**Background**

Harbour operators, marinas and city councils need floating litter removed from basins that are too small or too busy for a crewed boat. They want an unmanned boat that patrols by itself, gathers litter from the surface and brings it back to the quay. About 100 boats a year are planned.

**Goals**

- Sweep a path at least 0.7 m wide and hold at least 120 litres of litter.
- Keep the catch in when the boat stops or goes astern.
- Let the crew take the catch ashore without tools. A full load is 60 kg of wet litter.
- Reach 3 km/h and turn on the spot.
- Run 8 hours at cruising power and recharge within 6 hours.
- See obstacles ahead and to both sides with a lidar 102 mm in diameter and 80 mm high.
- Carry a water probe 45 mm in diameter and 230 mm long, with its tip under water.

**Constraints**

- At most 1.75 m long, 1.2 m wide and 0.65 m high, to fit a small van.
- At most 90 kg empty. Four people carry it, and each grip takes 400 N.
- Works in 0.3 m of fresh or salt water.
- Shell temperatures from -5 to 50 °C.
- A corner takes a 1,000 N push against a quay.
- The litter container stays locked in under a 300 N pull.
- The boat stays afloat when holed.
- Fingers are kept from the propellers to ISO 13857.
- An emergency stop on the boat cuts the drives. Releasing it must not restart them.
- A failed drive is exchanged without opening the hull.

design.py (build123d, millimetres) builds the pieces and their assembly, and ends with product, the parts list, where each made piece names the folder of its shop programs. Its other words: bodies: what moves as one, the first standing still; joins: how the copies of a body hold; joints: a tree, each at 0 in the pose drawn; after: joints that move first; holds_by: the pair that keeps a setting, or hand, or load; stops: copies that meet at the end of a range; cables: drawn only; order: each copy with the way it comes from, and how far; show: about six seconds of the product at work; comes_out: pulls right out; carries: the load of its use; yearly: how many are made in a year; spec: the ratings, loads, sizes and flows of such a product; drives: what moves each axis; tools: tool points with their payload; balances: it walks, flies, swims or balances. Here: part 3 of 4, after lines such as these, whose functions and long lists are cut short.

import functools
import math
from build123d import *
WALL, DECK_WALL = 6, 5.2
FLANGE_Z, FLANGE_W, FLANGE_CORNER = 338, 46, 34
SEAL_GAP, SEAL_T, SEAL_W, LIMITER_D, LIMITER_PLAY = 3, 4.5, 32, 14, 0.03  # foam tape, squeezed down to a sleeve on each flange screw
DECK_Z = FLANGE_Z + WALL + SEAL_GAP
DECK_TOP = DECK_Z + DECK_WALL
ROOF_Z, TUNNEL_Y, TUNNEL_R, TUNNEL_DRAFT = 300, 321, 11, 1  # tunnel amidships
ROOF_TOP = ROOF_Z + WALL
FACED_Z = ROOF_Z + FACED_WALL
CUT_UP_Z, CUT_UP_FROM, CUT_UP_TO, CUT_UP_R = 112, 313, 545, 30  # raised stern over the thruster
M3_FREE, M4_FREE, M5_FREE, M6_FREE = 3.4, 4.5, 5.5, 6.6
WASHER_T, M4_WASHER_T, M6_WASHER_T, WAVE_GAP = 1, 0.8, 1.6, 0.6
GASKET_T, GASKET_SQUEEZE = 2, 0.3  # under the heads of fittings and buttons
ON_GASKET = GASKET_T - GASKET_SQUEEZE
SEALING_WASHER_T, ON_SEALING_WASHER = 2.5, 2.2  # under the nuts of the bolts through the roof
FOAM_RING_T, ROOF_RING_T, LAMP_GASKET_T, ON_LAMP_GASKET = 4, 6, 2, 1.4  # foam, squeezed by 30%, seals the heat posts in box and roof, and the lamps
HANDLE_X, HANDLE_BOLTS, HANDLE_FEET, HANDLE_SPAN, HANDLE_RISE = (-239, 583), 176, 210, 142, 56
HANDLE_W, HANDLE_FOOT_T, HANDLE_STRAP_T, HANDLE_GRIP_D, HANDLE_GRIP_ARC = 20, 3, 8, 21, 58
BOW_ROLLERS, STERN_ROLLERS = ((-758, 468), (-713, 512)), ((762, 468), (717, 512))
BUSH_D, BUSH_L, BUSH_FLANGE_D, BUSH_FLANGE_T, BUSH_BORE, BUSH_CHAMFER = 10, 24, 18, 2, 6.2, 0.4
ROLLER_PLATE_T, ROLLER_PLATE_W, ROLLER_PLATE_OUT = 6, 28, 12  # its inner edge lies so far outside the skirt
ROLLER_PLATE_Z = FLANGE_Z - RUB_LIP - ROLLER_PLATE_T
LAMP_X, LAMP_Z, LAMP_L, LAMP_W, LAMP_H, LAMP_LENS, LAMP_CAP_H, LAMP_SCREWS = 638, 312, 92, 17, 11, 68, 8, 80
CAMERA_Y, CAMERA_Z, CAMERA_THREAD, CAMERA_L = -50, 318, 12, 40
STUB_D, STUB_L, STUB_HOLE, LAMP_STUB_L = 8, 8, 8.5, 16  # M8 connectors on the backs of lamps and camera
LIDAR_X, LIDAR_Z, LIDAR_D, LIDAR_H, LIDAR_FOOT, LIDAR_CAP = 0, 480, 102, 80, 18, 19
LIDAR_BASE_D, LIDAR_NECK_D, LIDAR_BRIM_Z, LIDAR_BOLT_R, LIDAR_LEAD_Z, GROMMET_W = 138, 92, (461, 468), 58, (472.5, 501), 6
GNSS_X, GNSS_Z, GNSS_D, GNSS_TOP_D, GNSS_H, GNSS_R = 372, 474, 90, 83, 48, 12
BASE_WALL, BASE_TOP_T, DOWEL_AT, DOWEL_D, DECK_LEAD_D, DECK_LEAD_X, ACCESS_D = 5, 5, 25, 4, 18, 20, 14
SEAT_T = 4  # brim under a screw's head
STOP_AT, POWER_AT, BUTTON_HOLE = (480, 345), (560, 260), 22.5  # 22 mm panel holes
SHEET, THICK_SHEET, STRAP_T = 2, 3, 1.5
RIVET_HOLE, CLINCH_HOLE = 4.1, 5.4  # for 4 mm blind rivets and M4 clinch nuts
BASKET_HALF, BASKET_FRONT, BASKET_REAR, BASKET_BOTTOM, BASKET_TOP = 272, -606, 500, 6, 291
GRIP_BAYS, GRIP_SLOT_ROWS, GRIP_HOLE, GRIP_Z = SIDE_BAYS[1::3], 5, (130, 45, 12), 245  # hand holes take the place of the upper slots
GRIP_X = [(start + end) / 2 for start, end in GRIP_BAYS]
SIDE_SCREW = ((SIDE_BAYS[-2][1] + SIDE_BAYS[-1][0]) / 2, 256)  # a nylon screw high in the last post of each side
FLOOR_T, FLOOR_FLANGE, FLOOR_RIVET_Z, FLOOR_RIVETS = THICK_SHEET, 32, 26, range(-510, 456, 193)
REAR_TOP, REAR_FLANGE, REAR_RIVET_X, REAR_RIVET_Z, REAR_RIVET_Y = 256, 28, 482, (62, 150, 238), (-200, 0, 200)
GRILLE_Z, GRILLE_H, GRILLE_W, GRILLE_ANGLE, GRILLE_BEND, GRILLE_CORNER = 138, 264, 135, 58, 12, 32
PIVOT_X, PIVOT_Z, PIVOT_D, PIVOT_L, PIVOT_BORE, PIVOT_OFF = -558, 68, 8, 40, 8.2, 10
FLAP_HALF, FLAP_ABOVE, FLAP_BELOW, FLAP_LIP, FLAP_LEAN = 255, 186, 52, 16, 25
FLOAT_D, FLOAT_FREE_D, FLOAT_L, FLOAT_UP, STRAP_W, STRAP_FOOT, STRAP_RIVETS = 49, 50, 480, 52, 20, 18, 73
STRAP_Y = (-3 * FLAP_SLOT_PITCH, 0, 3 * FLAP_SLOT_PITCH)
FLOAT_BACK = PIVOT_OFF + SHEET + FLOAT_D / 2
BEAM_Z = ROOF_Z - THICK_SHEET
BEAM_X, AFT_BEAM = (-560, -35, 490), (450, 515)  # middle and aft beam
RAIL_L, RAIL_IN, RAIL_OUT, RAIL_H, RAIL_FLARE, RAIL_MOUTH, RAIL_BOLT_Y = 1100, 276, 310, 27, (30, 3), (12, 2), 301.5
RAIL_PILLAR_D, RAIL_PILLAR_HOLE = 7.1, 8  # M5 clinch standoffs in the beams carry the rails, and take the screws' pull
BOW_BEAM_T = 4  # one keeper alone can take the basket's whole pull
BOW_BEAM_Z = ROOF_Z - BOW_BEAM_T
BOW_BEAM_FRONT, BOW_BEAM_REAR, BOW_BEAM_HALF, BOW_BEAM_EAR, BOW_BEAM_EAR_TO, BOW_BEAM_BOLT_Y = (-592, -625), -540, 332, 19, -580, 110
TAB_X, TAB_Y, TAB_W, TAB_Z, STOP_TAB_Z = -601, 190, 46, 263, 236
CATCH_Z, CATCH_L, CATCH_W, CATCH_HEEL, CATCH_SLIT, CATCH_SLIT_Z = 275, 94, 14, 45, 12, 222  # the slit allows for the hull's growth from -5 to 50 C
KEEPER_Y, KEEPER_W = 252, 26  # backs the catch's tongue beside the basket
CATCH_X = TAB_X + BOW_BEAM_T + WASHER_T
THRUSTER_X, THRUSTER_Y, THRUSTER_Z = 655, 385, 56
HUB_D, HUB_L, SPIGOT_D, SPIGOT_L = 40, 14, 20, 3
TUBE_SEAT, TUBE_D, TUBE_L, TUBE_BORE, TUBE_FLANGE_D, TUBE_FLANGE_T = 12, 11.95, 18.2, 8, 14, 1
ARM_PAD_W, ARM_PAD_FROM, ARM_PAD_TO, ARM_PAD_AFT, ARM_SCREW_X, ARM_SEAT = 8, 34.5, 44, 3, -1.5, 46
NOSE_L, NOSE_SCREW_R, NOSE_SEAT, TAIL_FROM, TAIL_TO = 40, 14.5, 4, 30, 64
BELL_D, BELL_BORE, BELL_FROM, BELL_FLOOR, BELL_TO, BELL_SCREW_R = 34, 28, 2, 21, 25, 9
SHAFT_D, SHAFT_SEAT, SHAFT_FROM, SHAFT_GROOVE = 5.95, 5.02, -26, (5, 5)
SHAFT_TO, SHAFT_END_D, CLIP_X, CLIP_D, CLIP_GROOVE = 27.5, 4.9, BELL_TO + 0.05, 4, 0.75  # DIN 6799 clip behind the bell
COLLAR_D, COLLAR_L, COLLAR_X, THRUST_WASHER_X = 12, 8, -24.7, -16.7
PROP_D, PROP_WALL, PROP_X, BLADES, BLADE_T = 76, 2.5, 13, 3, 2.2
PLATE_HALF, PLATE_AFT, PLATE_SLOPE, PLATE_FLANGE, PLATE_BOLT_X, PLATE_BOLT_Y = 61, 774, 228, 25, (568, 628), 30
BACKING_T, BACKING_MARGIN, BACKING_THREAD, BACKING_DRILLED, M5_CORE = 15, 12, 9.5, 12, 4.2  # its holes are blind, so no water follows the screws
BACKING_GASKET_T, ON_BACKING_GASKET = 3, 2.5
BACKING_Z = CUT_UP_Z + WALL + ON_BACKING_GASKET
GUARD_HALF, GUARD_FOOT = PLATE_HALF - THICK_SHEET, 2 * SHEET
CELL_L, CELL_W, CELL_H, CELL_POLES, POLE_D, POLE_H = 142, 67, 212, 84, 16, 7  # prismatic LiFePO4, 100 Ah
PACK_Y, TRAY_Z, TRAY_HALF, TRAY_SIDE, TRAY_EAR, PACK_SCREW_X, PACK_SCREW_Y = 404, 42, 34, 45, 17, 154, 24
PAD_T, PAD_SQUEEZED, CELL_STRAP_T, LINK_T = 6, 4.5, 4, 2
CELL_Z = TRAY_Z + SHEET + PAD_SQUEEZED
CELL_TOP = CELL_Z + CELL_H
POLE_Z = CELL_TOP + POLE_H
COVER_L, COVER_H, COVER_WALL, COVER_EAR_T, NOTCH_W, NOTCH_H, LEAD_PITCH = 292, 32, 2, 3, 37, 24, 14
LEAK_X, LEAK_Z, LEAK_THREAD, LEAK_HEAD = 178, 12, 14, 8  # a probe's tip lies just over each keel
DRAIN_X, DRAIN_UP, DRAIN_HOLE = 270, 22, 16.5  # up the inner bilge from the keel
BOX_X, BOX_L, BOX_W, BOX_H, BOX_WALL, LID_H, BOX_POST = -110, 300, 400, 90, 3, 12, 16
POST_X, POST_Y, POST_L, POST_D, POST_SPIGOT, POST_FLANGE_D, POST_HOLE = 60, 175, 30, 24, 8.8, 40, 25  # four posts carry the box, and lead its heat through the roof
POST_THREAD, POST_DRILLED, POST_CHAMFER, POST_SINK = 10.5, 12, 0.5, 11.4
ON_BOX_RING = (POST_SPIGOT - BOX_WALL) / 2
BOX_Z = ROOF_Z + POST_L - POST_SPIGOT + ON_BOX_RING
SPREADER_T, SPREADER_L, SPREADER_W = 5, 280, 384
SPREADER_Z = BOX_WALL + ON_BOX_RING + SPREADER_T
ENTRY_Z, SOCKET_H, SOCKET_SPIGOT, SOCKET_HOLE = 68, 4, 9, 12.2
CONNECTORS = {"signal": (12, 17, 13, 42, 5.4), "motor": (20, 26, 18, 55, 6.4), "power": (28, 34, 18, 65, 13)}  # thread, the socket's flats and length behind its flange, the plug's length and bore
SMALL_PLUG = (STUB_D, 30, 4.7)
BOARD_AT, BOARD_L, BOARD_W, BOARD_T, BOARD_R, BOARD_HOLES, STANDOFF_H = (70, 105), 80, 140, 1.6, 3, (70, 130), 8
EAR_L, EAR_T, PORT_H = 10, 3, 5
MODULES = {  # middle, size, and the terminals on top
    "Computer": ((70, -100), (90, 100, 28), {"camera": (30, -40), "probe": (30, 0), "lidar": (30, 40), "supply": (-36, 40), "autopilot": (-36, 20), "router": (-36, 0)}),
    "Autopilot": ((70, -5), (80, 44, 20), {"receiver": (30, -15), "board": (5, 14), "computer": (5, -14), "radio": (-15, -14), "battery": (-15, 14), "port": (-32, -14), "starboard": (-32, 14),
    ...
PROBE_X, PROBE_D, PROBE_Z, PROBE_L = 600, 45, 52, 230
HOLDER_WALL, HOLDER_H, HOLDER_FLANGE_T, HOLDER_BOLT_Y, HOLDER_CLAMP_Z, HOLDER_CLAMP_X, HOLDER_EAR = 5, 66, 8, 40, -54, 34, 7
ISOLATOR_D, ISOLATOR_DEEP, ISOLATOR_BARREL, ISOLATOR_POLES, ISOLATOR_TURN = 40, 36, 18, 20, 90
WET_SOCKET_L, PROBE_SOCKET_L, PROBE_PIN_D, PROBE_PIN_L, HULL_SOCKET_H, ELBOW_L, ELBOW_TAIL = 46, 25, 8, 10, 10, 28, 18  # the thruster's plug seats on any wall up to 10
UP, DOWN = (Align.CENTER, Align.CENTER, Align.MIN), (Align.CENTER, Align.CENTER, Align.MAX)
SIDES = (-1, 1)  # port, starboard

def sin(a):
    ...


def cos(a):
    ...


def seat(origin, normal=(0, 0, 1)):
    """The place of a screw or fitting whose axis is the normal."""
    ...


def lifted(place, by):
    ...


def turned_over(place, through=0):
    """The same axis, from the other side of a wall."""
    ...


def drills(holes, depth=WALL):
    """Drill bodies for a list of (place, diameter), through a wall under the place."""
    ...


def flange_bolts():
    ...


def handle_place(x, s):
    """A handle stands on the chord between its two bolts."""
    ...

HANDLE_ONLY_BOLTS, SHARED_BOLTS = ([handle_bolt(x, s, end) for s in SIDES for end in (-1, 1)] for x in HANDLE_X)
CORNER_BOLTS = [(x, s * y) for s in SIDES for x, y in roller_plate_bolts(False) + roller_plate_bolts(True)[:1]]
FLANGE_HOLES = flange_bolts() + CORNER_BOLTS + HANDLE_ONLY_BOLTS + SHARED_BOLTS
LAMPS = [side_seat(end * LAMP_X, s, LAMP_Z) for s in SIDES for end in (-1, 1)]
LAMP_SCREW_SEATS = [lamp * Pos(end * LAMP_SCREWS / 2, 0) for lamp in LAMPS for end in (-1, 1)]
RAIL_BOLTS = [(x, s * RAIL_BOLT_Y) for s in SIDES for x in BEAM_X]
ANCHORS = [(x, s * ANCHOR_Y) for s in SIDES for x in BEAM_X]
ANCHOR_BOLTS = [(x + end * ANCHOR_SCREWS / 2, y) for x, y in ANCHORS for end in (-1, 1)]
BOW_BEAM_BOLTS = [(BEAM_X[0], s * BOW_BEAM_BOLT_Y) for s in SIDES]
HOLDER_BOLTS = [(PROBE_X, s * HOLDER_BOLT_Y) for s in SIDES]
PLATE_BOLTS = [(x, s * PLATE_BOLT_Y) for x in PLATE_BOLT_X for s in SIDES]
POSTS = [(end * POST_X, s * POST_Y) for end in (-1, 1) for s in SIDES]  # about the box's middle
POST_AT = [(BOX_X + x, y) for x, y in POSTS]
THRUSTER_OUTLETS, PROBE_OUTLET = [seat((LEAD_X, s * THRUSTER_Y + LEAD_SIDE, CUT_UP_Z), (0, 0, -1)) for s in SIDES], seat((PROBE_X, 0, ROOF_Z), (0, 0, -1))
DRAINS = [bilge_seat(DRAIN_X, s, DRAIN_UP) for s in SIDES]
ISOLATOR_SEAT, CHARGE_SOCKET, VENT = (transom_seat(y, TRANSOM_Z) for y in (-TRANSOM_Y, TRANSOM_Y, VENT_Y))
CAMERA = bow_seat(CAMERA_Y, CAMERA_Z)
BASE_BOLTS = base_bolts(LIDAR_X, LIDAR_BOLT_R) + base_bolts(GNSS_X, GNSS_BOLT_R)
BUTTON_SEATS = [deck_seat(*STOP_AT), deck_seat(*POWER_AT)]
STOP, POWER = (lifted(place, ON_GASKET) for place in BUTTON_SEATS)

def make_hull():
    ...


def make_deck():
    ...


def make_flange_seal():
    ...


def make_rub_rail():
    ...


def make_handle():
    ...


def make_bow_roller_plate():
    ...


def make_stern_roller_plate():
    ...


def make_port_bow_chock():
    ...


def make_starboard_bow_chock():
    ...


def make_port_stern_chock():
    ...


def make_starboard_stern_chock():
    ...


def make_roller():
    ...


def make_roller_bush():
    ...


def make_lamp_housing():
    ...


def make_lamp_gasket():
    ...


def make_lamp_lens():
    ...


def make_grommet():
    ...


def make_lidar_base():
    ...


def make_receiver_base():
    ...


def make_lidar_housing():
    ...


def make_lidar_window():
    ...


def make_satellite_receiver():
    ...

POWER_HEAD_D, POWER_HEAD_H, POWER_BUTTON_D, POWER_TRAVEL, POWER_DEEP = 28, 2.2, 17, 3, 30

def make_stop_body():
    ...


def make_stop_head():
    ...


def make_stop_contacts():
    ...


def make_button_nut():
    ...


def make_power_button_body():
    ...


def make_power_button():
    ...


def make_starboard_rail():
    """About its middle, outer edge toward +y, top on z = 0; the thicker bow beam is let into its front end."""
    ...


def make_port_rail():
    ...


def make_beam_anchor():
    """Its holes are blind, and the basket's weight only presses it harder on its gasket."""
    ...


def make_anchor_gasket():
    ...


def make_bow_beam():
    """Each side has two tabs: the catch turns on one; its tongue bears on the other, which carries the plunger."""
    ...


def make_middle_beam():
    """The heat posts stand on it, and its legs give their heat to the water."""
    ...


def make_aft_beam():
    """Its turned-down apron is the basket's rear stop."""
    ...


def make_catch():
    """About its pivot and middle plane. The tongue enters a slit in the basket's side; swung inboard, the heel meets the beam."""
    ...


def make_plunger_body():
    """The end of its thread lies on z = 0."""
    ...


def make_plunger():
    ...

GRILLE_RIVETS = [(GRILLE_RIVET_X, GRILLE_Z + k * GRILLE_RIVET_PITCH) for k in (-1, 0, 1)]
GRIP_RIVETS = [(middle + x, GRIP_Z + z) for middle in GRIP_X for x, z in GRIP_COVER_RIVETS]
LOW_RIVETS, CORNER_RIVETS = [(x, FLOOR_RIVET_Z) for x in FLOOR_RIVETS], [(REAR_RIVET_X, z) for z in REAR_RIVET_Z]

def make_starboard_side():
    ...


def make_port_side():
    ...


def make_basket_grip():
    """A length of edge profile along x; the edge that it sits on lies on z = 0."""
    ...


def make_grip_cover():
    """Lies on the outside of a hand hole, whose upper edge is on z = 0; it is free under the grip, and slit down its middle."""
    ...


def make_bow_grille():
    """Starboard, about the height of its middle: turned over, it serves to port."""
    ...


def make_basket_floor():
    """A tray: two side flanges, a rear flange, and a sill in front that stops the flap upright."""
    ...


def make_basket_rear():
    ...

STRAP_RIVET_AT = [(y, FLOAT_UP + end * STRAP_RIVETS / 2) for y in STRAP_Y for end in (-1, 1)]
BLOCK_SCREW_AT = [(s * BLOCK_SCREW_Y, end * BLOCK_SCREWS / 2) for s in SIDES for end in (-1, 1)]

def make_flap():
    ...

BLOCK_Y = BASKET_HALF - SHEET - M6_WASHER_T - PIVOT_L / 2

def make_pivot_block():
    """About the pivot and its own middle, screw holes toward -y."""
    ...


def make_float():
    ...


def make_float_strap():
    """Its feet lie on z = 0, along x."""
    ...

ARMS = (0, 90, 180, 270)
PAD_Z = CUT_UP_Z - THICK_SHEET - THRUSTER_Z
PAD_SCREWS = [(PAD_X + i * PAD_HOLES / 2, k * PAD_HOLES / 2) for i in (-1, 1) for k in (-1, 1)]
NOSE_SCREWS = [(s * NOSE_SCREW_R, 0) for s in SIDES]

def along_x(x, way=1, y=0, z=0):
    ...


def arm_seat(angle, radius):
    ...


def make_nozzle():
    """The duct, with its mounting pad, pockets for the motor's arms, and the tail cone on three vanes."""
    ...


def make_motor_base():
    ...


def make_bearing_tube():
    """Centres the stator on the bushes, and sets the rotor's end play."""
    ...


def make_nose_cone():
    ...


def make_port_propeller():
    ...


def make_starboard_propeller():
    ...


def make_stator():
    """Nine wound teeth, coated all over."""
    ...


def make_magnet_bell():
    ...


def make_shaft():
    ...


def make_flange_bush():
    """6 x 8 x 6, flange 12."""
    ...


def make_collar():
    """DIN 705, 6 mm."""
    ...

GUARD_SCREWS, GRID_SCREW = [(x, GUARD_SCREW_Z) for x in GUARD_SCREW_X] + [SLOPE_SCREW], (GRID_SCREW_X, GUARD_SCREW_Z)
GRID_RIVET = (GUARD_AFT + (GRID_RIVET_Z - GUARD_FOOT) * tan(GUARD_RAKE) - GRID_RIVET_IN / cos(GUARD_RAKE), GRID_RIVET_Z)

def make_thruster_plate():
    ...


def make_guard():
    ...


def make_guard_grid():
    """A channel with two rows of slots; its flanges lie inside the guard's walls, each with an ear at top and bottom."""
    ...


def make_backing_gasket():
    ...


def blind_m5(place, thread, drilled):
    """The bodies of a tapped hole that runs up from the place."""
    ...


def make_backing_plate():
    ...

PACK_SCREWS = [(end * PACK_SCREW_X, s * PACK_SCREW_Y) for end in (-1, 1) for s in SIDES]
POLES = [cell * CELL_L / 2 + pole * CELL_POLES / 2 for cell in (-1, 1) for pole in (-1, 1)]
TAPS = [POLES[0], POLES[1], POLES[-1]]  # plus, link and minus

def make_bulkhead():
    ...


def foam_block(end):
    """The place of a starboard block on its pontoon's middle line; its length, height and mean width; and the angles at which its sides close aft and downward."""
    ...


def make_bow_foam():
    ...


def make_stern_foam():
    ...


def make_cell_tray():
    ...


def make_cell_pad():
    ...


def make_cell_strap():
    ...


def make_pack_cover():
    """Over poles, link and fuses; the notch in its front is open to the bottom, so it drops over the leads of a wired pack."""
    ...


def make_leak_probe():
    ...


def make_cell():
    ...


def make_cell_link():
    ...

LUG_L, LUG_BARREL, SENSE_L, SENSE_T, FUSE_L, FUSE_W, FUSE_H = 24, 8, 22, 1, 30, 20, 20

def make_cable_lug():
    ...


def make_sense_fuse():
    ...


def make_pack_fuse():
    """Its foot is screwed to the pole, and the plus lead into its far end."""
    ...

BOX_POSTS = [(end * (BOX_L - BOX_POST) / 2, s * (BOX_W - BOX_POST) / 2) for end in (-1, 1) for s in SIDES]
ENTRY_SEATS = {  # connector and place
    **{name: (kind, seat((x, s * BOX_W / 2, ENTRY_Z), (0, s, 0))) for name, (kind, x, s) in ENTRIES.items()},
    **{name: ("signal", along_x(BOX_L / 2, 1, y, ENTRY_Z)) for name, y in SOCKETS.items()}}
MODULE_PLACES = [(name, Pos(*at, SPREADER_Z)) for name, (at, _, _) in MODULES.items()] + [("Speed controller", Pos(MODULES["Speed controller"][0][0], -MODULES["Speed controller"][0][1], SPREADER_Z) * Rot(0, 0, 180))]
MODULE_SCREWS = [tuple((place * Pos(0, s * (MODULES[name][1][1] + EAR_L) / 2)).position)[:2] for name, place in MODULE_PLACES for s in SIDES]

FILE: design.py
STANDOFFS = [(BOARD_AT[0] + end * BOARD_HOLES[0] / 2, BOARD_AT[1] + s * BOARD_HOLES[1] / 2) for end in (-1, 1) for s in SIDES]


def make_heat_post():
    """Both ends are alike; the holes are blind, so no water follows the screws."""
    with BuildPart() as post:
        Cylinder(POST_D / 2, POST_L)
        chamfer(post.edges().filter_by(GeomType.CIRCLE), POST_CHAMFER)
        Cylinder(POST_FLANGE_D / 2, POST_L - 2 * POST_SPIGOT)
        for s in SIDES:
            add(blind_m5(seat((0, 0, s * POST_L / 2), (0, 0, -s)), POST_THREAD, POST_DRILLED), mode=Mode.SUBTRACT)
    return post.part


def make_box():
    with BuildPart() as box:
        with BuildSketch():
            RectangleRounded(BOX_L, BOX_W, BOX_POST / 2)
        extrude(amount=BOX_H)
        with BuildSketch(Plane.XY.offset(BOX_WALL)):
            Rectangle(BOX_L - 2 * BOX_WALL, BOX_W - 2 * BOX_WALL)
            with Locations(*BOX_POSTS):
                RectangleRounded(BOX_POST, BOX_POST, 4, mode=Mode.SUBTRACT)
        extrude(amount=BOX_H, mode=Mode.SUBTRACT)
        with Locations(*((x, y, BOX_H) for x, y in BOX_POSTS)):
            Hole(2, 12)  # M4
        add(drills([(place, CONNECTORS[kind][0] + 0.2) for kind, place in ENTRY_SEATS.values()] + [(Pos(x, y, BOX_WALL), POST_HOLE) for x, y in POSTS], BOX_WALL), mode=Mode.SUBTRACT)
    return box.part


def make_box_lid():
    with BuildPart() as lid:
        with BuildSketch():
            RectangleRounded(BOX_L, BOX_W, BOX_POST / 2)
        extrude(amount=LID_H)
        fillet(lid.edges().group_by(Axis.Z)[-1], 2)
        with BuildSketch():
            Rectangle(BOX_L - 2 * BOX_WALL, BOX_W - 2 * BOX_WALL)
            with Locations(*BOX_POSTS):
                RectangleRounded(BOX_POST, BOX_POST, 4, mode=Mode.SUBTRACT)
        extrude(amount=LID_H - 3, mode=Mode.SUBTRACT)
        with Locations(*BOX_POSTS):
            Hole(M4_FREE / 2)
    return lid.part


def spreader_blank():
    with BuildPart() as plate:
        with BuildSketch() as outline:
            Rectangle(SPREADER_L, SPREADER_W)
            chamfer(outline.vertices(), BOX_POST)
            with Locations(*MODULE_SCREWS, *STANDOFFS):
                Circle(1.5, mode=Mode.SUBTRACT)  # M3
        extrude(amount=SPREADER_T)
    return plate.part


def make_heat_spreader():
    with BuildPart() as plate:
        add(spreader_blank())
        with Locations(*((x, y, SPREADER_T) for x, y in POSTS)):
            CounterSinkHole(M5_FREE / 2, POST_SINK / 2, counter_sink_angle=90)
    return plate.part


def make_power_board():
    with BuildPart() as board:
        with BuildSketch():
            RectangleRounded(BOARD_L, BOARD_W, BOARD_R)
            with GridLocations(*BOARD_HOLES, 2, 2):
                Circle(1.6, mode=Mode.SUBTRACT)
        extrude(amount=BOARD_T)
    return board.part


def make_module(name, fins=0, drum=False):
    """A bought module: its case, two screw ears, and a terminal or keyed socket for each lead."""
    _, (long, wide, high), ports = MODULES[name]
    with BuildPart() as module:
        with BuildSketch():
            if drum:
                Circle(wide / 2)
            else:
                RectangleRounded(long, wide, 4)
        extrude(amount=high)
        fillet(module.edges().group_by(Axis.Z)[-1], 1.5)
        if fins:
            with Locations(*((end * long / 2, 0, high / 2 + 1) for end in (-1, 1))):
                with GridLocations(0, 6, 1, fins):
                    Box(7, 3, high, mode=Mode.SUBTRACT)
        with BuildSketch():
            RectangleRounded(min(long, 24), wide + 2 * EAR_L, 4)
            with GridLocations(0, wide + EAR_L, 1, 2):
                Circle(M3_FREE / 2, mode=Mode.SUBTRACT)
        extrude(amount=EAR_T)
        with Locations(*((x, y, high - 2) for x, y in ports.values())):
            Box(10, 10, PORT_H + 2, align=UP)
        with Locations(*((x, y, high + PORT_H) for x, y in ports.values())):
            Hole(3.2, 4)
    return module.part


def make_computer():
    return make_module("Computer", fins=13)


def make_autopilot():
    return make_module("Autopilot")


def make_radio_receiver():
    return make_module("Radio receiver")


def make_router():
    return make_module("Router")


def make_speed_controller():
    return make_module("Speed controller", fins=7)


def make_main_fuse():
    return make_module("Main fuse")


def make_drive_fuses():
    return make_module("Drive fuses")


def make_contactor():
    return make_module("Contactor", drum=True)


def make_battery_management_unit():
    return make_module("Battery management unit", fins=11)


# ================================================================ probe, camera and wall fittings
def make_probe_holder():
    """Hangs from z = 0: a tube whose lower part is a slit clamp."""
    bore, outer = PROBE_D / 2 + 0.1, PROBE_D / 2 + HOLDER_WALL
    with BuildPart() as holder:
        with BuildSketch():
            SlotCenterToCenter(2 * HOLDER_BOLT_Y, 22, rotation=90)
            Circle(outer + 3)
        extrude(amount=-HOLDER_FLANGE_T)
        Cylinder(outer, HOLDER_H, align=DOWN)
        with Locations((HOLDER_CLAMP_X - 4, 0, HOLDER_CLAMP_Z)):
            Box(22, 2 * HOLDER_EAR, 2 * (HOLDER_H + HOLDER_CLAMP_Z))
        Hole(bore)
        with Locations((0, 0, -HOLDER_H)):
            Cone(bore + 1, bore, 1, align=UP, mode=Mode.SUBTRACT)  # lead-in
            Box(60, 2, 28, align=(Align.MIN, Align.CENTER, Align.MIN), mode=Mode.SUBTRACT)
        with Locations((-8, 0, 28 - HOLDER_H)):
            Box(60, 70, 2, align=(Align.MIN, Align.CENTER, Align.MAX), mode=Mode.SUBTRACT)
        with Locations(seat((HOLDER_CLAMP_X, 0, HOLDER_CLAMP_Z), (0, 1, 0))):
            Cylinder(M4_FREE / 2, 30, mode=Mode.SUBTRACT)
        with GridLocations(0, 2 * HOLDER_BOLT_Y, 1, 2):
            Hole(M5_FREE / 2)
    return holder.part


def make_probe():
    with BuildPart() as probe:
        Cylinder(PROBE_D / 2, PROBE_L, align=UP)
        chamfer(probe.edges().filter_by(GeomType.CIRCLE), 2)
        Cylinder(PROBE_D / 2 - 3, 60, align=UP, mode=Mode.SUBTRACT)
        with Locations((0, 0, 32)):
            with PolarLocations(PROBE_D / 2, 6):
                Box(12, 10, 40, mode=Mode.SUBTRACT)  # windows of the sensor guard
        with Locations((0, 0, 60)):
            with PolarLocations(10, 4):
                Cylinder(5, 40, align=DOWN)  # electrodes
        with Locations((0, 0, PROBE_L)):
            Hole(PROBE_PIN_D / 2 + 0.05, PROBE_PIN_L + 1)  # its connector
    return probe.part


def make_fitting(thread, length, head, high, flats=False):
    """A wall fitting: the head stands on z = 0 and the thread points to -z."""
    with BuildPart() as fitting:
        with BuildSketch():
            if flats:
                RegularPolygon(head / 2, 6, major_radius=False)
            else:
                Circle(head / 2)
        extrude(amount=high)
        chamfer(fitting.edges().group_by(Axis.Z)[-1], 0.8)
        Cylinder(thread / 2, length, align=DOWN)
        chamfer(fitting.edges().group_by(Axis.Z)[0], 0.7)
    return fitting.part


CHARGE_L, DRAIN_L, VENT_L = 22, 17, 15


def make_socket(kind):
    thread, flats, behind_flange, *_ = CONNECTORS[kind]
    with BuildPart() as socket:
        add(make_fitting(thread, behind_flange, flats, SOCKET_H, True))
        Cylinder(thread / 2, SOCKET_H + SOCKET_SPIGOT, align=UP)
    return socket.part


def make_plug(thread, long, bore):
    r = thread / 2
    with BuildPart() as plug:
        with BuildSketch(Plane.XZ):
            Polygon((r, 0), (1.25 * r, 0), (1.25 * r, 12), (1.1 * r, 13), (1.1 * r, 2 * long / 3), (bore / 2 + 1.3, long), (bore / 2, long), (bore / 2, STUB_L), (r, STUB_L), align=None)
        revolve(axis=Axis.Z)
    return plug.part


def make_box_plug(kind):
    thread, _, _, long, bore = CONNECTORS[kind]
    return make_plug(thread, long, bore)


def make_thruster_socket():
    return make_fitting(16, WET_SOCKET_L, 24, HULL_SOCKET_H, True)


def make_probe_socket():
    with BuildPart() as socket:
        add(make_fitting(12, PROBE_SOCKET_L, 17, HULL_SOCKET_H, True))
        Cylinder(PROBE_PIN_D / 2, PROBE_SOCKET_L + PROBE_PIN_L, align=DOWN)
    return socket.part


def make_thruster_plug():
    """An elbow: it hangs from z = 0, and its lead leaves aft."""
    with BuildPart() as plug:
        Cylinder(10, 12, align=DOWN)
        Cylinder(8, ELBOW_L, align=DOWN)
        fillet(plug.edges().sort_by(Axis.Z)[0], 2)
        with Locations(along_x(ELBOW_TAIL, -1, 0, 8 - ELBOW_L)):
            Cylinder(5, ELBOW_TAIL, align=UP)
            Cylinder(3.1, 8, align=UP, mode=Mode.SUBTRACT)
        Cylinder(8, STUB_L, align=DOWN, mode=Mode.SUBTRACT)
    return plug.part


def make_isolator_body():
    """Its shoulder, on z = 0, lies against the inside of the transom."""
    with BuildPart() as body:
        Cylinder(ISOLATOR_D / 2, ISOLATOR_DEEP, align=DOWN)
        fillet(body.edges().sort_by(Axis.Z)[0], 3)
        Cylinder(11, ISOLATOR_BARREL, align=UP)
        with Locations((0, 0, ISOLATOR_BARREL)):
            Hole(5.05, 12)
        with Locations((0, 0, -ISOLATOR_DEEP)):
            with GridLocations(0, ISOLATOR_POLES, 1, 2):
                Cylinder(3.1, 8, align=UP, mode=Mode.SUBTRACT)  # terminals
    return body.part


def make_isolator_key():
    with BuildPart() as key:
        with Locations((0, 0, ISOLATOR_BARREL - 12)):
            Cylinder(5, 18, align=UP)
        with BuildSketch(Plane.XY.offset(ISOLATOR_BARREL + 3)):
            SlotOverall(30, 6)
        extrude(amount=18)
    return key.part


def make_camera():
    with BuildPart() as camera:
        add(make_fitting(CAMERA_THREAD, CAMERA_L, 16, 4))
        Cylinder(STUB_D / 2, CAMERA_L + STUB_L, align=DOWN)
        with Locations((0, 0, 4)):
            Cone(3, 5.5, 2.5, align=DOWN, mode=Mode.SUBTRACT)  # lens
    return camera.part


def make_drain_plug():
    return make_fitting(16, DRAIN_L, 24, 6, flats=True)


def make_vent():
    return make_fitting(12, VENT_L, 19, 7, flats=True)


def make_charge_socket():
    return make_fitting(20, CHARGE_L, 28, 12)


# ================================================================ standard parts
HEADS = {  # head's diameter and height, key
    "ISO7380": {3: (5.7, 1.65, 2), 4: (7.6, 2.2, 2.5), 5: (9.5, 2.75, 3), 6: (10.5, 3.3, 4)},
    "ISO4762": {3: (5.5, 3, 2.5), 4: (7, 4, 3), 5: (8.5, 5, 4), 6: (10, 6, 5)},
    "TAPPING": {2.9: (5.5, 2.4, 2), 4.2: (8, 3.5, 3)}}


def key_socket(z, key, deep):
    return extrude(Plane.XY.offset(z) * Face(Wire.make_polygon([(key / 2 / cos(30) * cos(a), key / 2 / cos(30) * sin(a)) for a in range(0, 360, 60)])), -deep, mode=Mode.PRIVATE)


@functools.cache
def make_screw(standard, d, length):
    head, high, key = HEADS[standard][d]
    tip = 0.8 * d if standard == "TAPPING" else 0.12 * d
    with BuildPart() as screw:
        with BuildSketch(Plane.XZ):
            with BuildLine():
                shoulder = {"ISO7380": 0.15, "ISO4762": 0.9, "TAPPING": 0.5}[standard] * high
                crown = {"ISO7380": 0.24, "ISO4762": 0.45, "TAPPING": 0.32}[standard] * head
                Polyline((crown, high), (0, high), (0, -length), (max(d / 2 - tip, 0.1 * d), -length), (d / 2, tip - length), (d / 2, 0), (head / 2, 0), (head / 2, shoulder))
                if standard == "ISO4762":
                    Line((head / 2, shoulder), (crown, high))
                else:
                    RadiusArc((head / 2, shoulder), (crown, high), -0.6 * head)
            make_face()
        revolve(axis=Axis.Z)
        add(key_socket(high, key, 0.55 * high), mode=Mode.SUBTRACT)
    return screw.part


def make_sunk_screw(d, length, key):
    """ISO 10642."""
    with BuildPart() as screw:
        Cone(d / 2, 1.12 * d, 0.62 * d, align=DOWN)
        Cylinder(d / 2, length, align=DOWN)
        add(key_socket(0, key, 0.43 * d), mode=Mode.SUBTRACT)
    return screw.part


def make_flange_screw():
    """ISO 7380-2 M5 x 20."""
    with BuildPart() as screw:
        add(make_screw("ISO7380", 5, 20))
        Cylinder(5.9, 1, align=UP)
    return screw.part


def make_set_screw():
    """ISO 4026 M4 x 4."""
    with BuildPart() as screw:
        Cylinder(2, 4, align=DOWN)
        chamfer(screw.edges().sort_by(Axis.Z)[0], 0.48)
        add(key_socket(0, 2, 1.5), mode=Mode.SUBTRACT)
    return screw.part


def make_pivot_screw():
    """ISO 7379, 8 x 40 with M6."""
    with BuildPart() as screw:
        Cylinder(6.5, 5.5, align=UP)
        chamfer(screw.edges().sort_by(Axis.Z)[-1], 0.5)
        Cylinder(PIVOT_D / 2, PIVOT_L, align=DOWN)
        Cylinder(3, PIVOT_L + 11, align=DOWN)
        add(key_socket(5.5, 4, 3.3), mode=Mode.SUBTRACT)
    return screw.part


@functools.cache
def make_nut(d, flats, high, collar=0.0, dome=False):
    with BuildPart() as nut:
        with BuildSketch():
            RegularPolygon(flats / 2, 6, major_radius=False)
        extrude(amount=high)
        if collar:
            Cylinder(0.47 * flats, high + collar, align=UP)
            fillet(nut.edges().group_by(Axis.Z)[-1], 0.45 * flats if dome else 0.07 * flats)
        Cylinder(d / 2, high + (2.2 if dome else collar), align=UP, mode=Mode.SUBTRACT)
    return nut.part


@functools.cache
def make_ring(bore, outside, thick, start=0.0):
    with BuildPart() as ring:
        with Locations((0, 0, start)):
            Cylinder(outside / 2, thick, align=UP)
        Hole(bore / 2)
    return ring.part


def make_shaft_clip():
    """DIN 6799, for a groove of 4."""
    with BuildPart() as clip:
        with BuildSketch():
            Circle(4.5)
            Circle(CLIP_D / 2, mode=Mode.SUBTRACT)
            Rectangle(5, 3.34, align=(Align.MIN, Align.CENTER), mode=Mode.SUBTRACT)
        extrude(amount=0.7)
    return clip.part


def make_clinch_nut():
    with BuildPart() as nut:
        Cylinder(3.95, 2, align=UP)
        Cylinder(CLINCH_HOLE / 2, 0.9, align=DOWN)
        Hole(2)
    return nut.part


@functools.cache
def make_rivet(grip):
    """A 4 mm blind rivet as set."""
    with BuildPart() as rivet:
        with BuildSketch(Plane.XZ):
            with BuildLine():
                Polyline((1.2, 1.7), (1.2, 0.5), (0, 0.5), (0, -grip - 4), (2, -grip - 4), (2.9, -grip - 1.6), (2.9, -grip), (2, -grip), (2, 0), (4.2, 0), (4.2, 0.6))
                RadiusArc((4.2, 0.6), (1.2, 1.7), -7)
            make_face()
        revolve(axis=Axis.Z)
    return rivet.part


def make_standoff():
    """M3 x 8, male and female."""
    with BuildPart() as standoff:
        with BuildSketch():
            RegularPolygon(2.75, 6, major_radius=False)
        extrude(amount=STANDOFF_H)
        Cylinder(1.5, 6, align=DOWN)
        with Locations((0, 0, STANDOFF_H)):
            Hole(1.5, 6)
    return standoff.part


# ================================================================ where the copies stand
def on_top(points, z):
    return [Pos(x, y, z) for x, y in points]


def from_below(points, z):
    return [Pos(x, y, z) * Rot(180, 0, 0) for x, y in points]


def inside(parents, places):
    return [parent * place for parent in parents for place in places]


def raised(places, by):
    return [lifted(place, by) for place in places]


def behind(places, through):
    return [turned_over(place, through) for place in places]


HERE, FLIPPED, FORWARD, TO_PORT = Location(), Rot(180, 0, 0), Rot(0, 0, 180), Rot(0, 0, -90)
HAND = (FLIPPED, HERE)  # a starboard piece, turned over for port
THRUSTERS = [Pos(THRUSTER_X, s * THRUSTER_Y, THRUSTER_Z) for s in SIDES]
STERNS = [Pos(0, s * THRUSTER_Y) for s in SIDES]
PACKS = [Pos(0, s * PACK_Y) for s in SIDES]
BOX = Pos(BOX_X, 0, BOX_Z)
FLAP = Pos(PIVOT_X, 0, PIVOT_Z) * Rot(0, FLAP_LEAN, 0)
ROLLERS = [(x, s * y) for s in SIDES for x, y in BOW_ROLLERS + STERN_ROLLERS]

CATCH_PIVOTS = [along_x(TAB_X, -1, s * TAB_Y, CATCH_Z) for s in SIDES]
CATCH_FACE = CATCH_X + THICK_SHEET - TAB_X
POLE_SEATS = inside(PACKS, [Pos(x, 0, POLE_Z + LINK_T + SENSE_T * (x in TAPS)) for x in POLES])
STRAP_TOP = CELL_TOP + CELL_STRAP_T
LEAK_PROBES = inside(PACKS, [Pos(LEAK_X, 0, STRAP_TOP)])
PLUNGERS = [along_x(TAB_X + BOW_BEAM_T, -1, s * KEEPER_Y, CATCH_Z) for s in SIDES]
LAMP_PLACES, CAMERA_PLACE, ISOLATOR = raised(LAMPS, ON_LAMP_GASKET), lifted(CAMERA, ON_GASKET), lifted(ISOLATOR_SEAT, -WALL - ON_GASKET)
OVER_BACKING, OVER_PROBE = behind(THRUSTER_OUTLETS, BACKING_Z + BACKING_T - CUT_UP_Z), turned_over(PROBE_OUTLET, WALL)
THRUSTER_SOCKETS, PROBE_SOCKET = raised(OVER_BACKING, ON_GASKET), lifted(OVER_PROBE, ON_GASKET)
THRUSTER_PLUGS = [Pos(place.position) * Pos(0, 0, STUB_L - WET_SOCKET_L) for place in THRUSTER_SOCKETS]
GUARD_SEATS, GRID_SEATS, GRID_RIVET_SEATS = (inside(STERNS, [seat((x, s * half, z), (0, s, 0)) for s in SIDES for x, z in points])
                                             for half, points in ((PLATE_HALF, GUARD_SCREWS), (PLATE_HALF, [GRID_SCREW]), (GUARD_HALF, [GRID_RIVET])))
PIVOT_SEATS = [seat((PIVOT_X, s * (BLOCK_Y - PIVOT_L / 2), PIVOT_Z), (0, -s, 0)) for s in SIDES]
SIDE_SCREW_SEATS = [seat((SIDE_SCREW[0], s * BASKET_HALF, SIDE_SCREW[1]), (0, s, 0)) for s in SIDES]
GRIPS = [Pos(x, s * (BASKET_HALF - SHEET / 2), GRIP_Z) for s in SIDES for x in GRIP_X]
GRIP_COVERS = [Pos(x, s * BASKET_HALF, GRIP_Z) * Rot(0, 0, 90 - 90 * s) for s in SIDES for x in GRIP_X]
CLAMP_SEAT = seat((PROBE_X + HOLDER_CLAMP_X, -HOLDER_EAR, ROOF_Z + HOLDER_CLAMP_Z), (0, -1, 0))
BOX_SOCKETS = {kind: [BOX * place for k, place in ENTRY_SEATS.values() if k == kind] for kind in CONNECTORS}
SENSORS = [Pos(LIDAR_X, 0, LIDAR_Z), Pos(GNSS_X, 0, GNSS_Z)]
UNDER_FLANGE = from_below(HANDLE_ONLY_BOLTS, FLANGE_Z)
UNDER_PLATE, UNDER_STERN = from_below(SHARED_BOLTS, ROLLER_PLATE_Z), inside(STERNS, from_below(PLATE_BOLTS, CUT_UP_Z - THICK_SHEET))
UNDER_RAILS, UNDER_HOLDER = from_below(RAIL_BOLTS, BEAM_Z - RAIL_H), from_below(HOLDER_BOLTS, ROOF_Z - HOLDER_FLANGE_T)
UNDER_BEAMS = [Pos(x, y, BOW_BEAM_Z if x < BOW_BEAM_REAR else BEAM_Z) * Rot(180, 0, 0) for x, y in ANCHOR_BOLTS + BOW_BEAM_BOLTS]
OVER_ROOF = on_top(BOW_BEAM_BOLTS + HOLDER_BOLTS, ROOF_TOP)
OVER_DECK = on_top(flange_bolts() + CORNER_BOLTS, DECK_TOP)

SEATS = {  # of the pieces that serve in several places; each comes in along its seat's z
    "Screw M3x6": {"propeller": inside(THRUSTERS, [along_x(BELL_TO + PROP_WALL, 1, s * BELL_SCREW_R) for s in SIDES]), "board": inside([BOX], on_top(STANDOFFS, SPREADER_Z + STANDOFF_H + BOARD_T))},
    "Screw M3x8": {"module": inside([BOX], on_top(MODULE_SCREWS, SPREADER_Z + EAR_T))},
    "Screw M4x8": {"guard": GUARD_SEATS},
    "Screw M4x12": {"grid": GRID_SEATS},
    "Screw M4x16": {"base": raised(BASE_BOLTS, SEAT_T)},
    "Screw M4x20": {"lid": inside([BOX], on_top(BOX_POSTS, BOX_H + LID_H)), "clamp": [CLAMP_SEAT]},
    "Screw M5x12": {"post": from_below(POST_AT, BEAM_Z), "rail": raised(UNDER_RAILS, WASHER_T)},
    "Screw M5x16": {"catch": CATCH_PIVOTS},
    "Screw M5x20": {"beam": raised(UNDER_BEAMS, WASHER_T), "plate": raised(UNDER_STERN, WASHER_T)},
    "Screw M5x25": {"holder": raised(UNDER_HOLDER, WASHER_T)},
    "Screw M5x30": {"corner": from_below(CORNER_BOLTS, ROLLER_PLATE_Z)},
    "Screw M5x35": {"handle": on_top(HANDLE_ONLY_BOLTS + SHARED_BOLTS, DECK_TOP + HANDLE_FOOT_T)},
    "Screw M6x12": {"pole": raised(POLE_SEATS, M6_WASHER_T + 0.5)},
    "Screw M6x16": {"sensor": behind(SENSORS, BASE_TOP_T + M6_WASHER_T)},
    "Flange screw": {"flange": from_below(flange_bolts(), FLANGE_Z)},
    "Spreader screw": {"post": inside([BOX], on_top(POSTS, SPREADER_Z))},
    "Roller screw": {"roller": from_below(ROLLERS, ROLLER_PLATE_Z - BUSH_L)},
    "Pad screw": {"pad": inside(THRUSTERS, on_top(PAD_SCREWS, PAD_Z + THICK_SHEET))},
    "Pad insert": {"pad": inside(THRUSTERS, on_top(PAD_SCREWS, PAD_Z))},
    "Set screw": {"collar": inside(THRUSTERS, [Pos(COLLAR_X + COLLAR_L / 2, 0, SHAFT_GROOVE[0] / 2 + 4)])},
    "Pivot screw": {"flap": PIVOT_SEATS},
    "Nylon screw": {"side": SIDE_SCREW_SEATS},
    "Nylon nut": {"side": behind(SIDE_SCREW_SEATS, SHEET)},
    "Arm screw": {"arm": inside(THRUSTERS, [arm_seat(a, ARM_SEAT) for a in ARMS])},
    "Nose screw": {"nose": inside(THRUSTERS, [along_x(-HUB_L - NOSE_SEAT, -1, y, z) for y, z in NOSE_SCREWS])},
    "Lamp screw": {"lamp": raised(LAMP_SCREW_SEATS, ON_LAMP_GASKET + LAMP_CAP_H)},
    "Tapping screw 4.2x16": {"block": inside([FLAP], [along_x(PIVOT_OFF + SHEET, 1, y, z) for y, z in BLOCK_SCREW_AT])},
    "Tapping screw 4.2x22": {"pack": inside(PACKS, on_top(PACK_SCREWS, STRAP_TOP + COVER_EAR_T))},
    "Washer M4": {"base": behind(BASE_BOLTS, DECK_WALL)},
    "Washer M5": {"handle": UNDER_PLATE, "plate": UNDER_STERN},
    "Washer M6": {"astern": inside(THRUSTERS, [along_x(THRUST_WASHER_X + M6_WASHER_T, -1)]), "ahead": inside(THRUSTERS, [along_x(BELL_FLOOR, -1)]),
                  "pole": POLE_SEATS, "sensor": behind(SENSORS, BASE_TOP_T), "flap": behind(PIVOT_SEATS, PIVOT_L)},
    "Large washer": {"rail": UNDER_RAILS, "beam": UNDER_BEAMS, "holder": UNDER_HOLDER, "handle": UNDER_FLANGE, "deck": OVER_DECK},
    "Rail standoff": {"beam": from_below(RAIL_BOLTS, ROOF_Z)},
    "Sealing washer": {"roof": raised(OVER_ROOF, ON_SEALING_WASHER - SEALING_WASHER_T)},
    "Post seal": {"floor": inside([BOX], on_top(POSTS, BOX_WALL)), "box": from_below(POST_AT, BOX_Z - ON_BOX_RING + FOAM_RING_T)},
    "Roof seal": {"post": from_below(POST_AT, (FACED_Z + ROOF_Z + POST_SPIGOT + ROOF_RING_T) / 2)},
    "Spring washer": {"pole": raised(POLE_SEATS, M6_WASHER_T)},
    "Shaft clip": {"bell": inside(THRUSTERS, [Plane(origin=(CLIP_X, 0, 0), x_dir=(0, 0, -1), z_dir=(1, 0, 0)).location])},
    "Limiter": {"flange": from_below(FLANGE_HOLES, DECK_Z - LIMITER_PLAY)},
    "Nylon washer": {"catch": behind(CATCH_PIVOTS, BOW_BEAM_T)},
    "Wave washer": {"catch": behind(CATCH_PIVOTS, CATCH_FACE)},
    "Lock nut M4": {"base": behind(BASE_BOLTS, DECK_WALL + M4_WASHER_T), "clamp": [turned_over(CLAMP_SEAT, 2 * HOLDER_EAR)]},
    "Lock nut M5": {"roof": raised(OVER_ROOF, ON_SEALING_WASHER), "handle": raised(UNDER_FLANGE + UNDER_PLATE, WASHER_T), "catch": behind(CATCH_PIVOTS, CATCH_FACE + WAVE_GAP)},
    "Lock nut M6": {"flap": behind(PIVOT_SEATS, PIVOT_L + M6_WASHER_T + SHEET)},
    "Dome nut": {"deck": raised(OVER_DECK, WASHER_T)},
    "Clinch nut": {"guard": behind(GUARD_SEATS, THICK_SHEET + SHEET), "grid": behind(GRID_SEATS, 2 * THICK_SHEET + SHEET)},
    "Floor rivet": {"floor": [seat((x, s * BASKET_HALF, z), (0, s, 0)) for s in SIDES for x, z in LOW_RIVETS] + [along_x(BASKET_REAR, 1, y, FLOOR_RIVET_Z) for y in REAR_RIVET_Y],
                    "grid": GRID_RIVET_SEATS},
    "Basket rivet": {"corner": [seat((x, s * BASKET_HALF, z), (0, s, 0)) for s in SIDES for x, z in CORNER_RIVETS],
                     "grille": [seat((x, s * (BASKET_HALF + SHEET), z), (0, s, 0)) for s in SIDES for x, z in GRILLE_RIVETS],
                     "grip": [seat((x, s * (BASKET_HALF + SHEET), z), (0, s, 0)) for s in SIDES for x, z in GRIP_RIVETS]},
    "Strap rivet": {"strap": inside([FLAP], [along_x(PIVOT_OFF, -1, y, z) for y, z in STRAP_RIVET_AT])},
    "Flange bush": {"motor": inside(THRUSTERS, [along_x(-HUB_L, -1), along_x(TUBE_L)])},
    "Standoff": {"board": inside([BOX], on_top(STANDOFFS, SPREADER_Z))},
    **{name: {"box": BOX_SOCKETS[kind]} for name, kind in (("Socket", "signal"), ("Motor socket", "motor"), ("Power socket", "power"))},
    **{name: {"box": raised(BOX_SOCKETS[kind], SOCKET_H + SOCKET_SPIGOT - STUB_L)} for name, kind in (("Plug", "signal"), ("Motor plug", "motor"), ("Power plug", "power"))},
    "Small plug": {"hull": [*behind(LAMP_PLACES, LAMP_STUB_L - STUB_L), turned_over(CAMERA_PLACE, CAMERA_L)]},
    "Gasket M12": {"hull": raised([CAMERA, VENT, OVER_PROBE], -GASKET_SQUEEZE)},
    "Gasket M16": {"hull": raised(DRAINS, -GASKET_SQUEEZE), "backing": raised(OVER_BACKING, -GASKET_SQUEEZE)},
    "Gasket M20": {"hull": raised([CHARGE_SOCKET], -GASKET_SQUEEZE)},
    "Gasket M22": {"deck": raised(BUTTON_SEATS, -GASKET_SQUEEZE), "hull": [turned_over(ISOLATOR_SEAT, WALL - GASKET_SQUEEZE)]},
    "Nut M12": {"hull": behind([VENT], WALL), "roof": [PROBE_OUTLET], "strap": behind(LEAK_PROBES, CELL_STRAP_T), "box": behind(BOX_SOCKETS["signal"], BOX_WALL)},
    "Nut M16": {"hull": behind(DRAINS, WALL), "stern": THRUSTER_OUTLETS},
    "Nut M20": {"hull": behind([CHARGE_SOCKET], WALL), "box": behind(BOX_SOCKETS["motor"], BOX_WALL)},
    "Power nut": {"box": behind(BOX_SOCKETS["power"], BOX_WALL)},
    "Plunger nut": {"keeper": raised(PLUNGERS, BOW_BEAM_T)},
    "Lamp gasket": {"hull": raised(LAMP_PLACES, -LAMP_GASKET_T)},
    **{name: {"hull": raised(places, ON_GASKET)} for name, places in (("Drain plug", DRAINS), ("Vent", [VENT]), ("Charge socket", [CHARGE_SOCKET]), ("Camera", [CAMERA]))}}


def seats(name):
    return [place for use in SEATS[name].values() for place in use]


def many(places, piece):
    return [place * piece for place in places]


def foam_places(end):
    place = foam_block(end)[0]
    x, y, z = place.position
    return [Pos(x, s * y, z) * Rot(0, 0, s * place.orientation.Z) for s in SIDES]


def module_places(name):
    return [BOX * place for kind, place in MODULE_PLACES if kind == name]


if __name__ == "__main__":
    assembly = Compound(children=[
        Location() * make_hull(),  # Hull-1
        Location() * make_deck(),  # Deck-1
        Pos(0, 0, DECK_Z - SEAL_T) * make_flange_seal(),  # Flange seal-1
        Location() * make_rub_rail(),  # Rub rail-1
        *many([handle_place(x, s) for s in SIDES for x in HANDLE_X], make_handle()),  # Handle
        *many(inside([Pos(0, 0, ROLLER_PLATE_Z + ROLLER_PLATE_T / 2)], HAND), make_bow_roller_plate()),  # Bow roller plate
        *many(inside([Pos(0, 0, ROLLER_PLATE_Z + ROLLER_PLATE_T / 2)], HAND), make_stern_roller_plate()),  # Stern roller plate
        Location() * make_port_bow_chock(),  # Port bow chock-1
        Location() * make_starboard_bow_chock(),  # Starboard bow chock-1
        Location() * make_port_stern_chock(),  # Port stern chock-1
        Location() * make_starboard_stern_chock(),  # Starboard stern chock-1
        *many(on_top(ROLLERS, ROLLER_PLATE_Z - BUSH_L + BUSH_FLANGE_T), make_roller()),  # Roller
        *many(on_top(ROLLERS, ROLLER_PLATE_Z - BUSH_L), make_roller_bush()),  # Roller bush
        *many(LAMP_PLACES, make_lamp_housing()),  # Lamp housing
        *many(LAMP_PLACES, make_lamp_lens()),  # Lamp lens
        *many(seats("Lamp gasket"), make_lamp_gasket()),  # Lamp gasket
        Location() * make_lidar_base(),  # Lidar base-1
        Pos(LIDAR_X + LIDAR_NECK_D / 2, 0, LIDAR_LEAD_Z[0]) * make_grommet(),  # Grommet-1
        SENSORS[0] * make_lidar_housing(),  # Lidar housing-1
        SENSORS[0] * make_lidar_window(),  # Lidar window-1
        Location() * make_receiver_base(),  # Receiver base-1
        SENSORS[1] * make_satellite_receiver(),  # Satellite receiver-1
        STOP * make_stop_body(),  # Stop body-1
        STOP * make_stop_head(),  # Stop head-1
        turned_over(BUTTON_SEATS[0], DECK_WALL + 0.05) * make_button_nut(),  # Stop nut-1
        STOP * make_stop_contacts(),  # Stop contacts-1
        POWER * make_power_button_body(),  # Power button body-1
        POWER * make_power_button(),  # Power button-1
        turned_over(BUTTON_SEATS[1], DECK_WALL + 0.05) * make_button_nut(),  # Power button nut-1
        ISOLATOR * make_isolator_body(),  # Isolator body-1
        ISOLATOR * make_isolator_key(),  # Isolator key-1
        ISOLATOR_SEAT * make_button_nut(),  # Isolator nut-1
        Pos(BEAM_X[1], 0, BEAM_Z) * make_port_rail(),  # Port rail-1
        Pos(BEAM_X[1], 0, BEAM_Z) * make_starboard_rail(),  # Starboard rail-1
        Location() * make_bow_beam(),  # Bow beam-1
        Location() * make_middle_beam(),  # Middle beam-1
        Location() * make_aft_beam(),  # Aft beam-1
        *many(on_top(ANCHORS, ROOF_TOP + ON_BACKING_GASKET), make_beam_anchor()),  # Beam anchor
        *many(on_top(ANCHORS, ROOF_TOP + ON_BACKING_GASKET - BACKING_GASKET_T), make_anchor_gasket()),  # Anchor gasket
        *many(seats("Rail standoff"), make_ring(5, RAIL_PILLAR_D, THICK_SHEET + RAIL_H)),  # Rail standoff
        *many([Plane(origin=(CATCH_X + THICK_SHEET / 2, s * TAB_Y, CATCH_Z), x_dir=(0, s, 0), z_dir=(s, 0, 0)).location for s in SIDES], make_catch()),  # Catch
        *many(PLUNGERS, make_plunger_body()),  # Plunger body
        *many(PLUNGERS, make_plunger()),  # Plunger
        Location() * make_port_side(),  # Port side-1
        Location() * make_starboard_side(),  # Starboard side-1
        Location() * make_basket_floor(),  # Basket floor-1
        Location() * make_basket_rear(),  # Basket rear-1
        *many(inside([Pos(0, 0, GRILLE_Z)], HAND), make_bow_grille()),  # Bow grille
        *many(GRIPS, make_basket_grip()),  # Basket grip
        *many(GRIP_COVERS, make_grip_cover()),  # Grip cover
        FLAP * make_flap(),  # Flap-1
        *many([FLAP * hand * Pos(0, BLOCK_Y) for hand in HAND], make_pivot_block()),  # Pivot block
        FLAP * Pos(FLOAT_BACK, 0, FLOAT_UP) * Rot(90, 0, 0) * make_float(),  # Float-1
        *many([FLAP * Plane(origin=(PIVOT_OFF + SHEET, y, FLOAT_UP), x_dir=(0, 0, 1), z_dir=(1, 0, 0)).location for y in STRAP_Y], make_float_strap()),  # Float strap
        *many(THRUSTERS, make_nozzle()),  # Nozzle
        *many(THRUSTERS, make_motor_base()),  # Motor base
        *many(THRUSTERS, make_bearing_tube()),  # Bearing tube
        *many(THRUSTERS, make_nose_cone()),  # Nose cone
        *many(THRUSTERS, make_stator()),  # Stator
        *many(THRUSTERS, make_magnet_bell()),  # Magnet bell
        *many(THRUSTERS, make_shaft()),  # Shaft
        *many(THRUSTERS, make_collar()),  # Collar
        THRUSTERS[0] * make_port_propeller(),  # Port propeller-1
        THRUSTERS[1] * make_starboard_propeller(),  # Starboard propeller-1
        *many(STERNS, make_thruster_plate()),  # Thruster plate
        *many(STERNS, make_guard()),  # Guard
        *many(STERNS, make_guard_grid()),  # Guard grid
        *many(raised(STERNS, BACKING_Z), make_backing_plate()),  # Backing plate
        *many(raised(STERNS, BACKING_Z - BACKING_GASKET_T), make_backing_gasket()),  # Backing gasket
        *many(THRUSTER_SOCKETS, make_thruster_socket()),  # Thruster socket
        *many(THRUSTER_PLUGS, make_thruster_plug()),  # Thruster plug
        *many(foam_places("bow"), make_bow_foam()),  # Bow foam
        *many(foam_places("stern"), make_stern_foam()),  # Stern foam
        *many([Pos(end * PACK_SCREW_X, 0) * Rot(0, 0, a) for a in (180, 0) for end in (-1, 1)], make_bulkhead()),  # Bulkhead
        *many(PACKS, make_cell_tray()),  # Cell tray
        *many(raised(PACKS, TRAY_Z + SHEET), make_cell_pad()),  # Cell pad
        *many(inside(PACKS, [Pos(end * CELL_L / 2, 0, CELL_Z) for end in (-1, 1)]), make_cell()),  # Cell
        *many(raised(PACKS, CELL_TOP), make_cell_strap()),  # Cell strap
        *many(raised(PACKS, POLE_Z), make_cell_link()),  # Cell link
        *many(inside(PACKS, [Pos(POLES[0], 0, POLE_Z) * FORWARD]), make_pack_fuse()),  # Pack fuse
        *many(inside(PACKS, [Pos(TAPS[1], 0, POLE_Z + LINK_T) * TO_PORT]), make_sense_fuse()),  # Sense fuse
        *many(inside(PACKS, [Pos(x, 0, POLE_Z + LINK_T) * TO_PORT for x in TAPS[::2]]), make_sense_fuse()),  # Pole tap
        *many(inside(PACKS, [Pos(POLES[-1], 0, POLE_Z) * FORWARD]), make_cable_lug()),  # Cable lug
        *many(raised(PACKS, STRAP_TOP), make_pack_cover()),  # Pack cover
        *many(LEAK_PROBES, make_leak_probe()),  # Leak probe
        *many(on_top(POST_AT, ROOF_Z + POST_L / 2), make_heat_post()),  # Heat post
        BOX * make_box(),  # Electronics box-1
        lifted(BOX, BOX_H) * make_box_lid(),  # Box lid-1
        lifted(BOX, SPREADER_Z - SPREADER_T) * make_heat_spreader(),  # Heat spreader-1
        BOX * Pos(*BOARD_AT, SPREADER_Z + STANDOFF_H) * make_power_board(),  # Power board-1
        *many(module_places("Computer"), make_computer()),  # Computer
        *many(module_places("Autopilot"), make_autopilot()),  # Autopilot
        *many(module_places("Radio receiver"), make_radio_receiver()),  # Radio receiver
        *many(module_places("Router"), make_router()),  # Router
        *many(module_places("Speed controller"), make_speed_controller()),  # Speed controller
        *many(module_places("Main fuse"), make_main_fuse()),  # Main fuse
        *many(module_places("Contactor"), make_contactor()),  # Contactor
        *many(module_places("Drive fuses"), make_drive_fuses()),  # Drive fuses
        *many(module_places("Battery management unit"), make_battery_management_unit()),  # Battery management unit
        Pos(PROBE_X, 0, ROOF_Z) * make_probe_holder(),  # Probe holder-1
        Pos(PROBE_X, 0, PROBE_Z) * make_probe(),  # Probe-1
        PROBE_SOCKET * make_probe_socket(),  # Probe socket-1
        *many(seats("Camera"), make_camera()),  # Camera
        *many(seats("Post seal"), make_ring(POST_D - 0.5, POST_FLANGE_D, FOAM_RING_T)),  # Post seal
        *many(seats("Roof seal"), make_ring(POST_D - 0.5, POST_FLANGE_D, ROOF_RING_T)),  # Roof seal
        *many(seats("Gasket M12"), make_ring(SOCKET_HOLE, 16, GASKET_T)),  # Gasket M12
        *many(seats("Gasket M16"), make_ring(DRAIN_HOLE, 24, GASKET_T)),  # Gasket M16
        *many(seats("Gasket M20"), make_ring(20.5, 28, GASKET_T)),  # Gasket M20
        *many(seats("Gasket M22"), make_ring(BUTTON_HOLE, POWER_HEAD_D, GASKET_T)),  # Gasket M22
        *many(seats("Drain plug"), make_drain_plug()),  # Drain plug
        *many(seats("Vent"), make_vent()),  # Vent
        *many(seats("Charge socket"), make_charge_socket()),  # Charge socket
        *many(seats("Socket"), make_socket("signal")),  # Socket
        *many(seats("Motor socket"), make_socket("motor")),  # Motor socket
        *many(seats("Power socket"), make_socket("power")),  # Power socket
        *many(seats("Plug"), make_box_plug("signal")),  # Plug
        *many(seats("Motor plug"), make_box_plug("motor")),  # Motor plug
        *many(seats("Power plug"), make_box_plug("power")),  # Power plug
        *many(seats("Small plug"), make_plug(*SMALL_PLUG)),  # Small plug
        *many(seats("Flange bush"), make_flange_bush()),  # Flange bush
        *many(seats("Standoff"), make_standoff()),  # Standoff
        *many(seats("Screw M3x6"), make_screw("ISO7380", 3, 6)),  # Screw M3x6
        *many(seats("Screw M3x8"), make_screw("ISO7380", 3, 8)),  # Screw M3x8
        *many(seats("Screw M4x8"), make_screw("ISO7380", 4, 8)),  # Screw M4x8
        *many(seats("Screw M4x12"), make_screw("ISO7380", 4, 12)),  # Screw M4x12
        *many(seats("Screw M4x16"), make_screw("ISO7380", 4, 16)),  # Screw M4x16
        *many(seats("Screw M4x20"), make_screw("ISO7380", 4, 20)),  # Screw M4x20
        *many(seats("Screw M5x12"), make_screw("ISO7380", 5, 12)),  # Screw M5x12
        *many(seats("Screw M5x16"), make_screw("ISO7380", 5, 16)),  # Screw M5x16
        *many(seats("Screw M5x20"), make_screw("ISO7380", 5, 20)),  # Screw M5x20
        *many(seats("Screw M5x25"), make_screw("ISO7380", 5, 25)),  # Screw M5x25
        *many(seats("Screw M5x30"), make_screw("ISO7380", 5, 30)),  # Screw M5x30
        *many(seats("Screw M5x35"), make_screw("ISO7380", 5, 35)),  # Screw M5x35
        *many(seats("Screw M6x12"), make_screw("ISO4762", 6, 12)),  # Screw M6x12
        *many(seats("Screw M6x16"), make_screw("ISO4762", 6, 16)),  # Screw M6x16
        *many(seats("Roller screw"), make_screw("ISO4762", 6, 30)),  # Roller screw
        *many(seats("Flange screw"), make_flange_screw()),  # Flange screw
        *many(seats("Spreader screw"), make_sunk_screw(5, 12, 3)),  # Spreader screw
        *many(seats("Pad screw"), make_sunk_screw(3, 10, 2)),  # Pad screw
        *many(seats("Pad insert"), make_ring(3, 4, 6, -6)),  # Pad insert

        *many(seats("Set screw"), make_set_screw()),  # Set screw
        *many(seats("Pivot screw"), make_pivot_screw()),  # Pivot screw
        *many(seats("Nylon screw"), make_screw("ISO4762", 6, 20)),  # Nylon screw
        *many(seats("Nylon nut"), make_nut(6, 10, 5.2)),  # Nylon nut
        *many(seats("Arm screw"), make_screw("TAPPING", 2.9, 9.5)),  # Arm screw
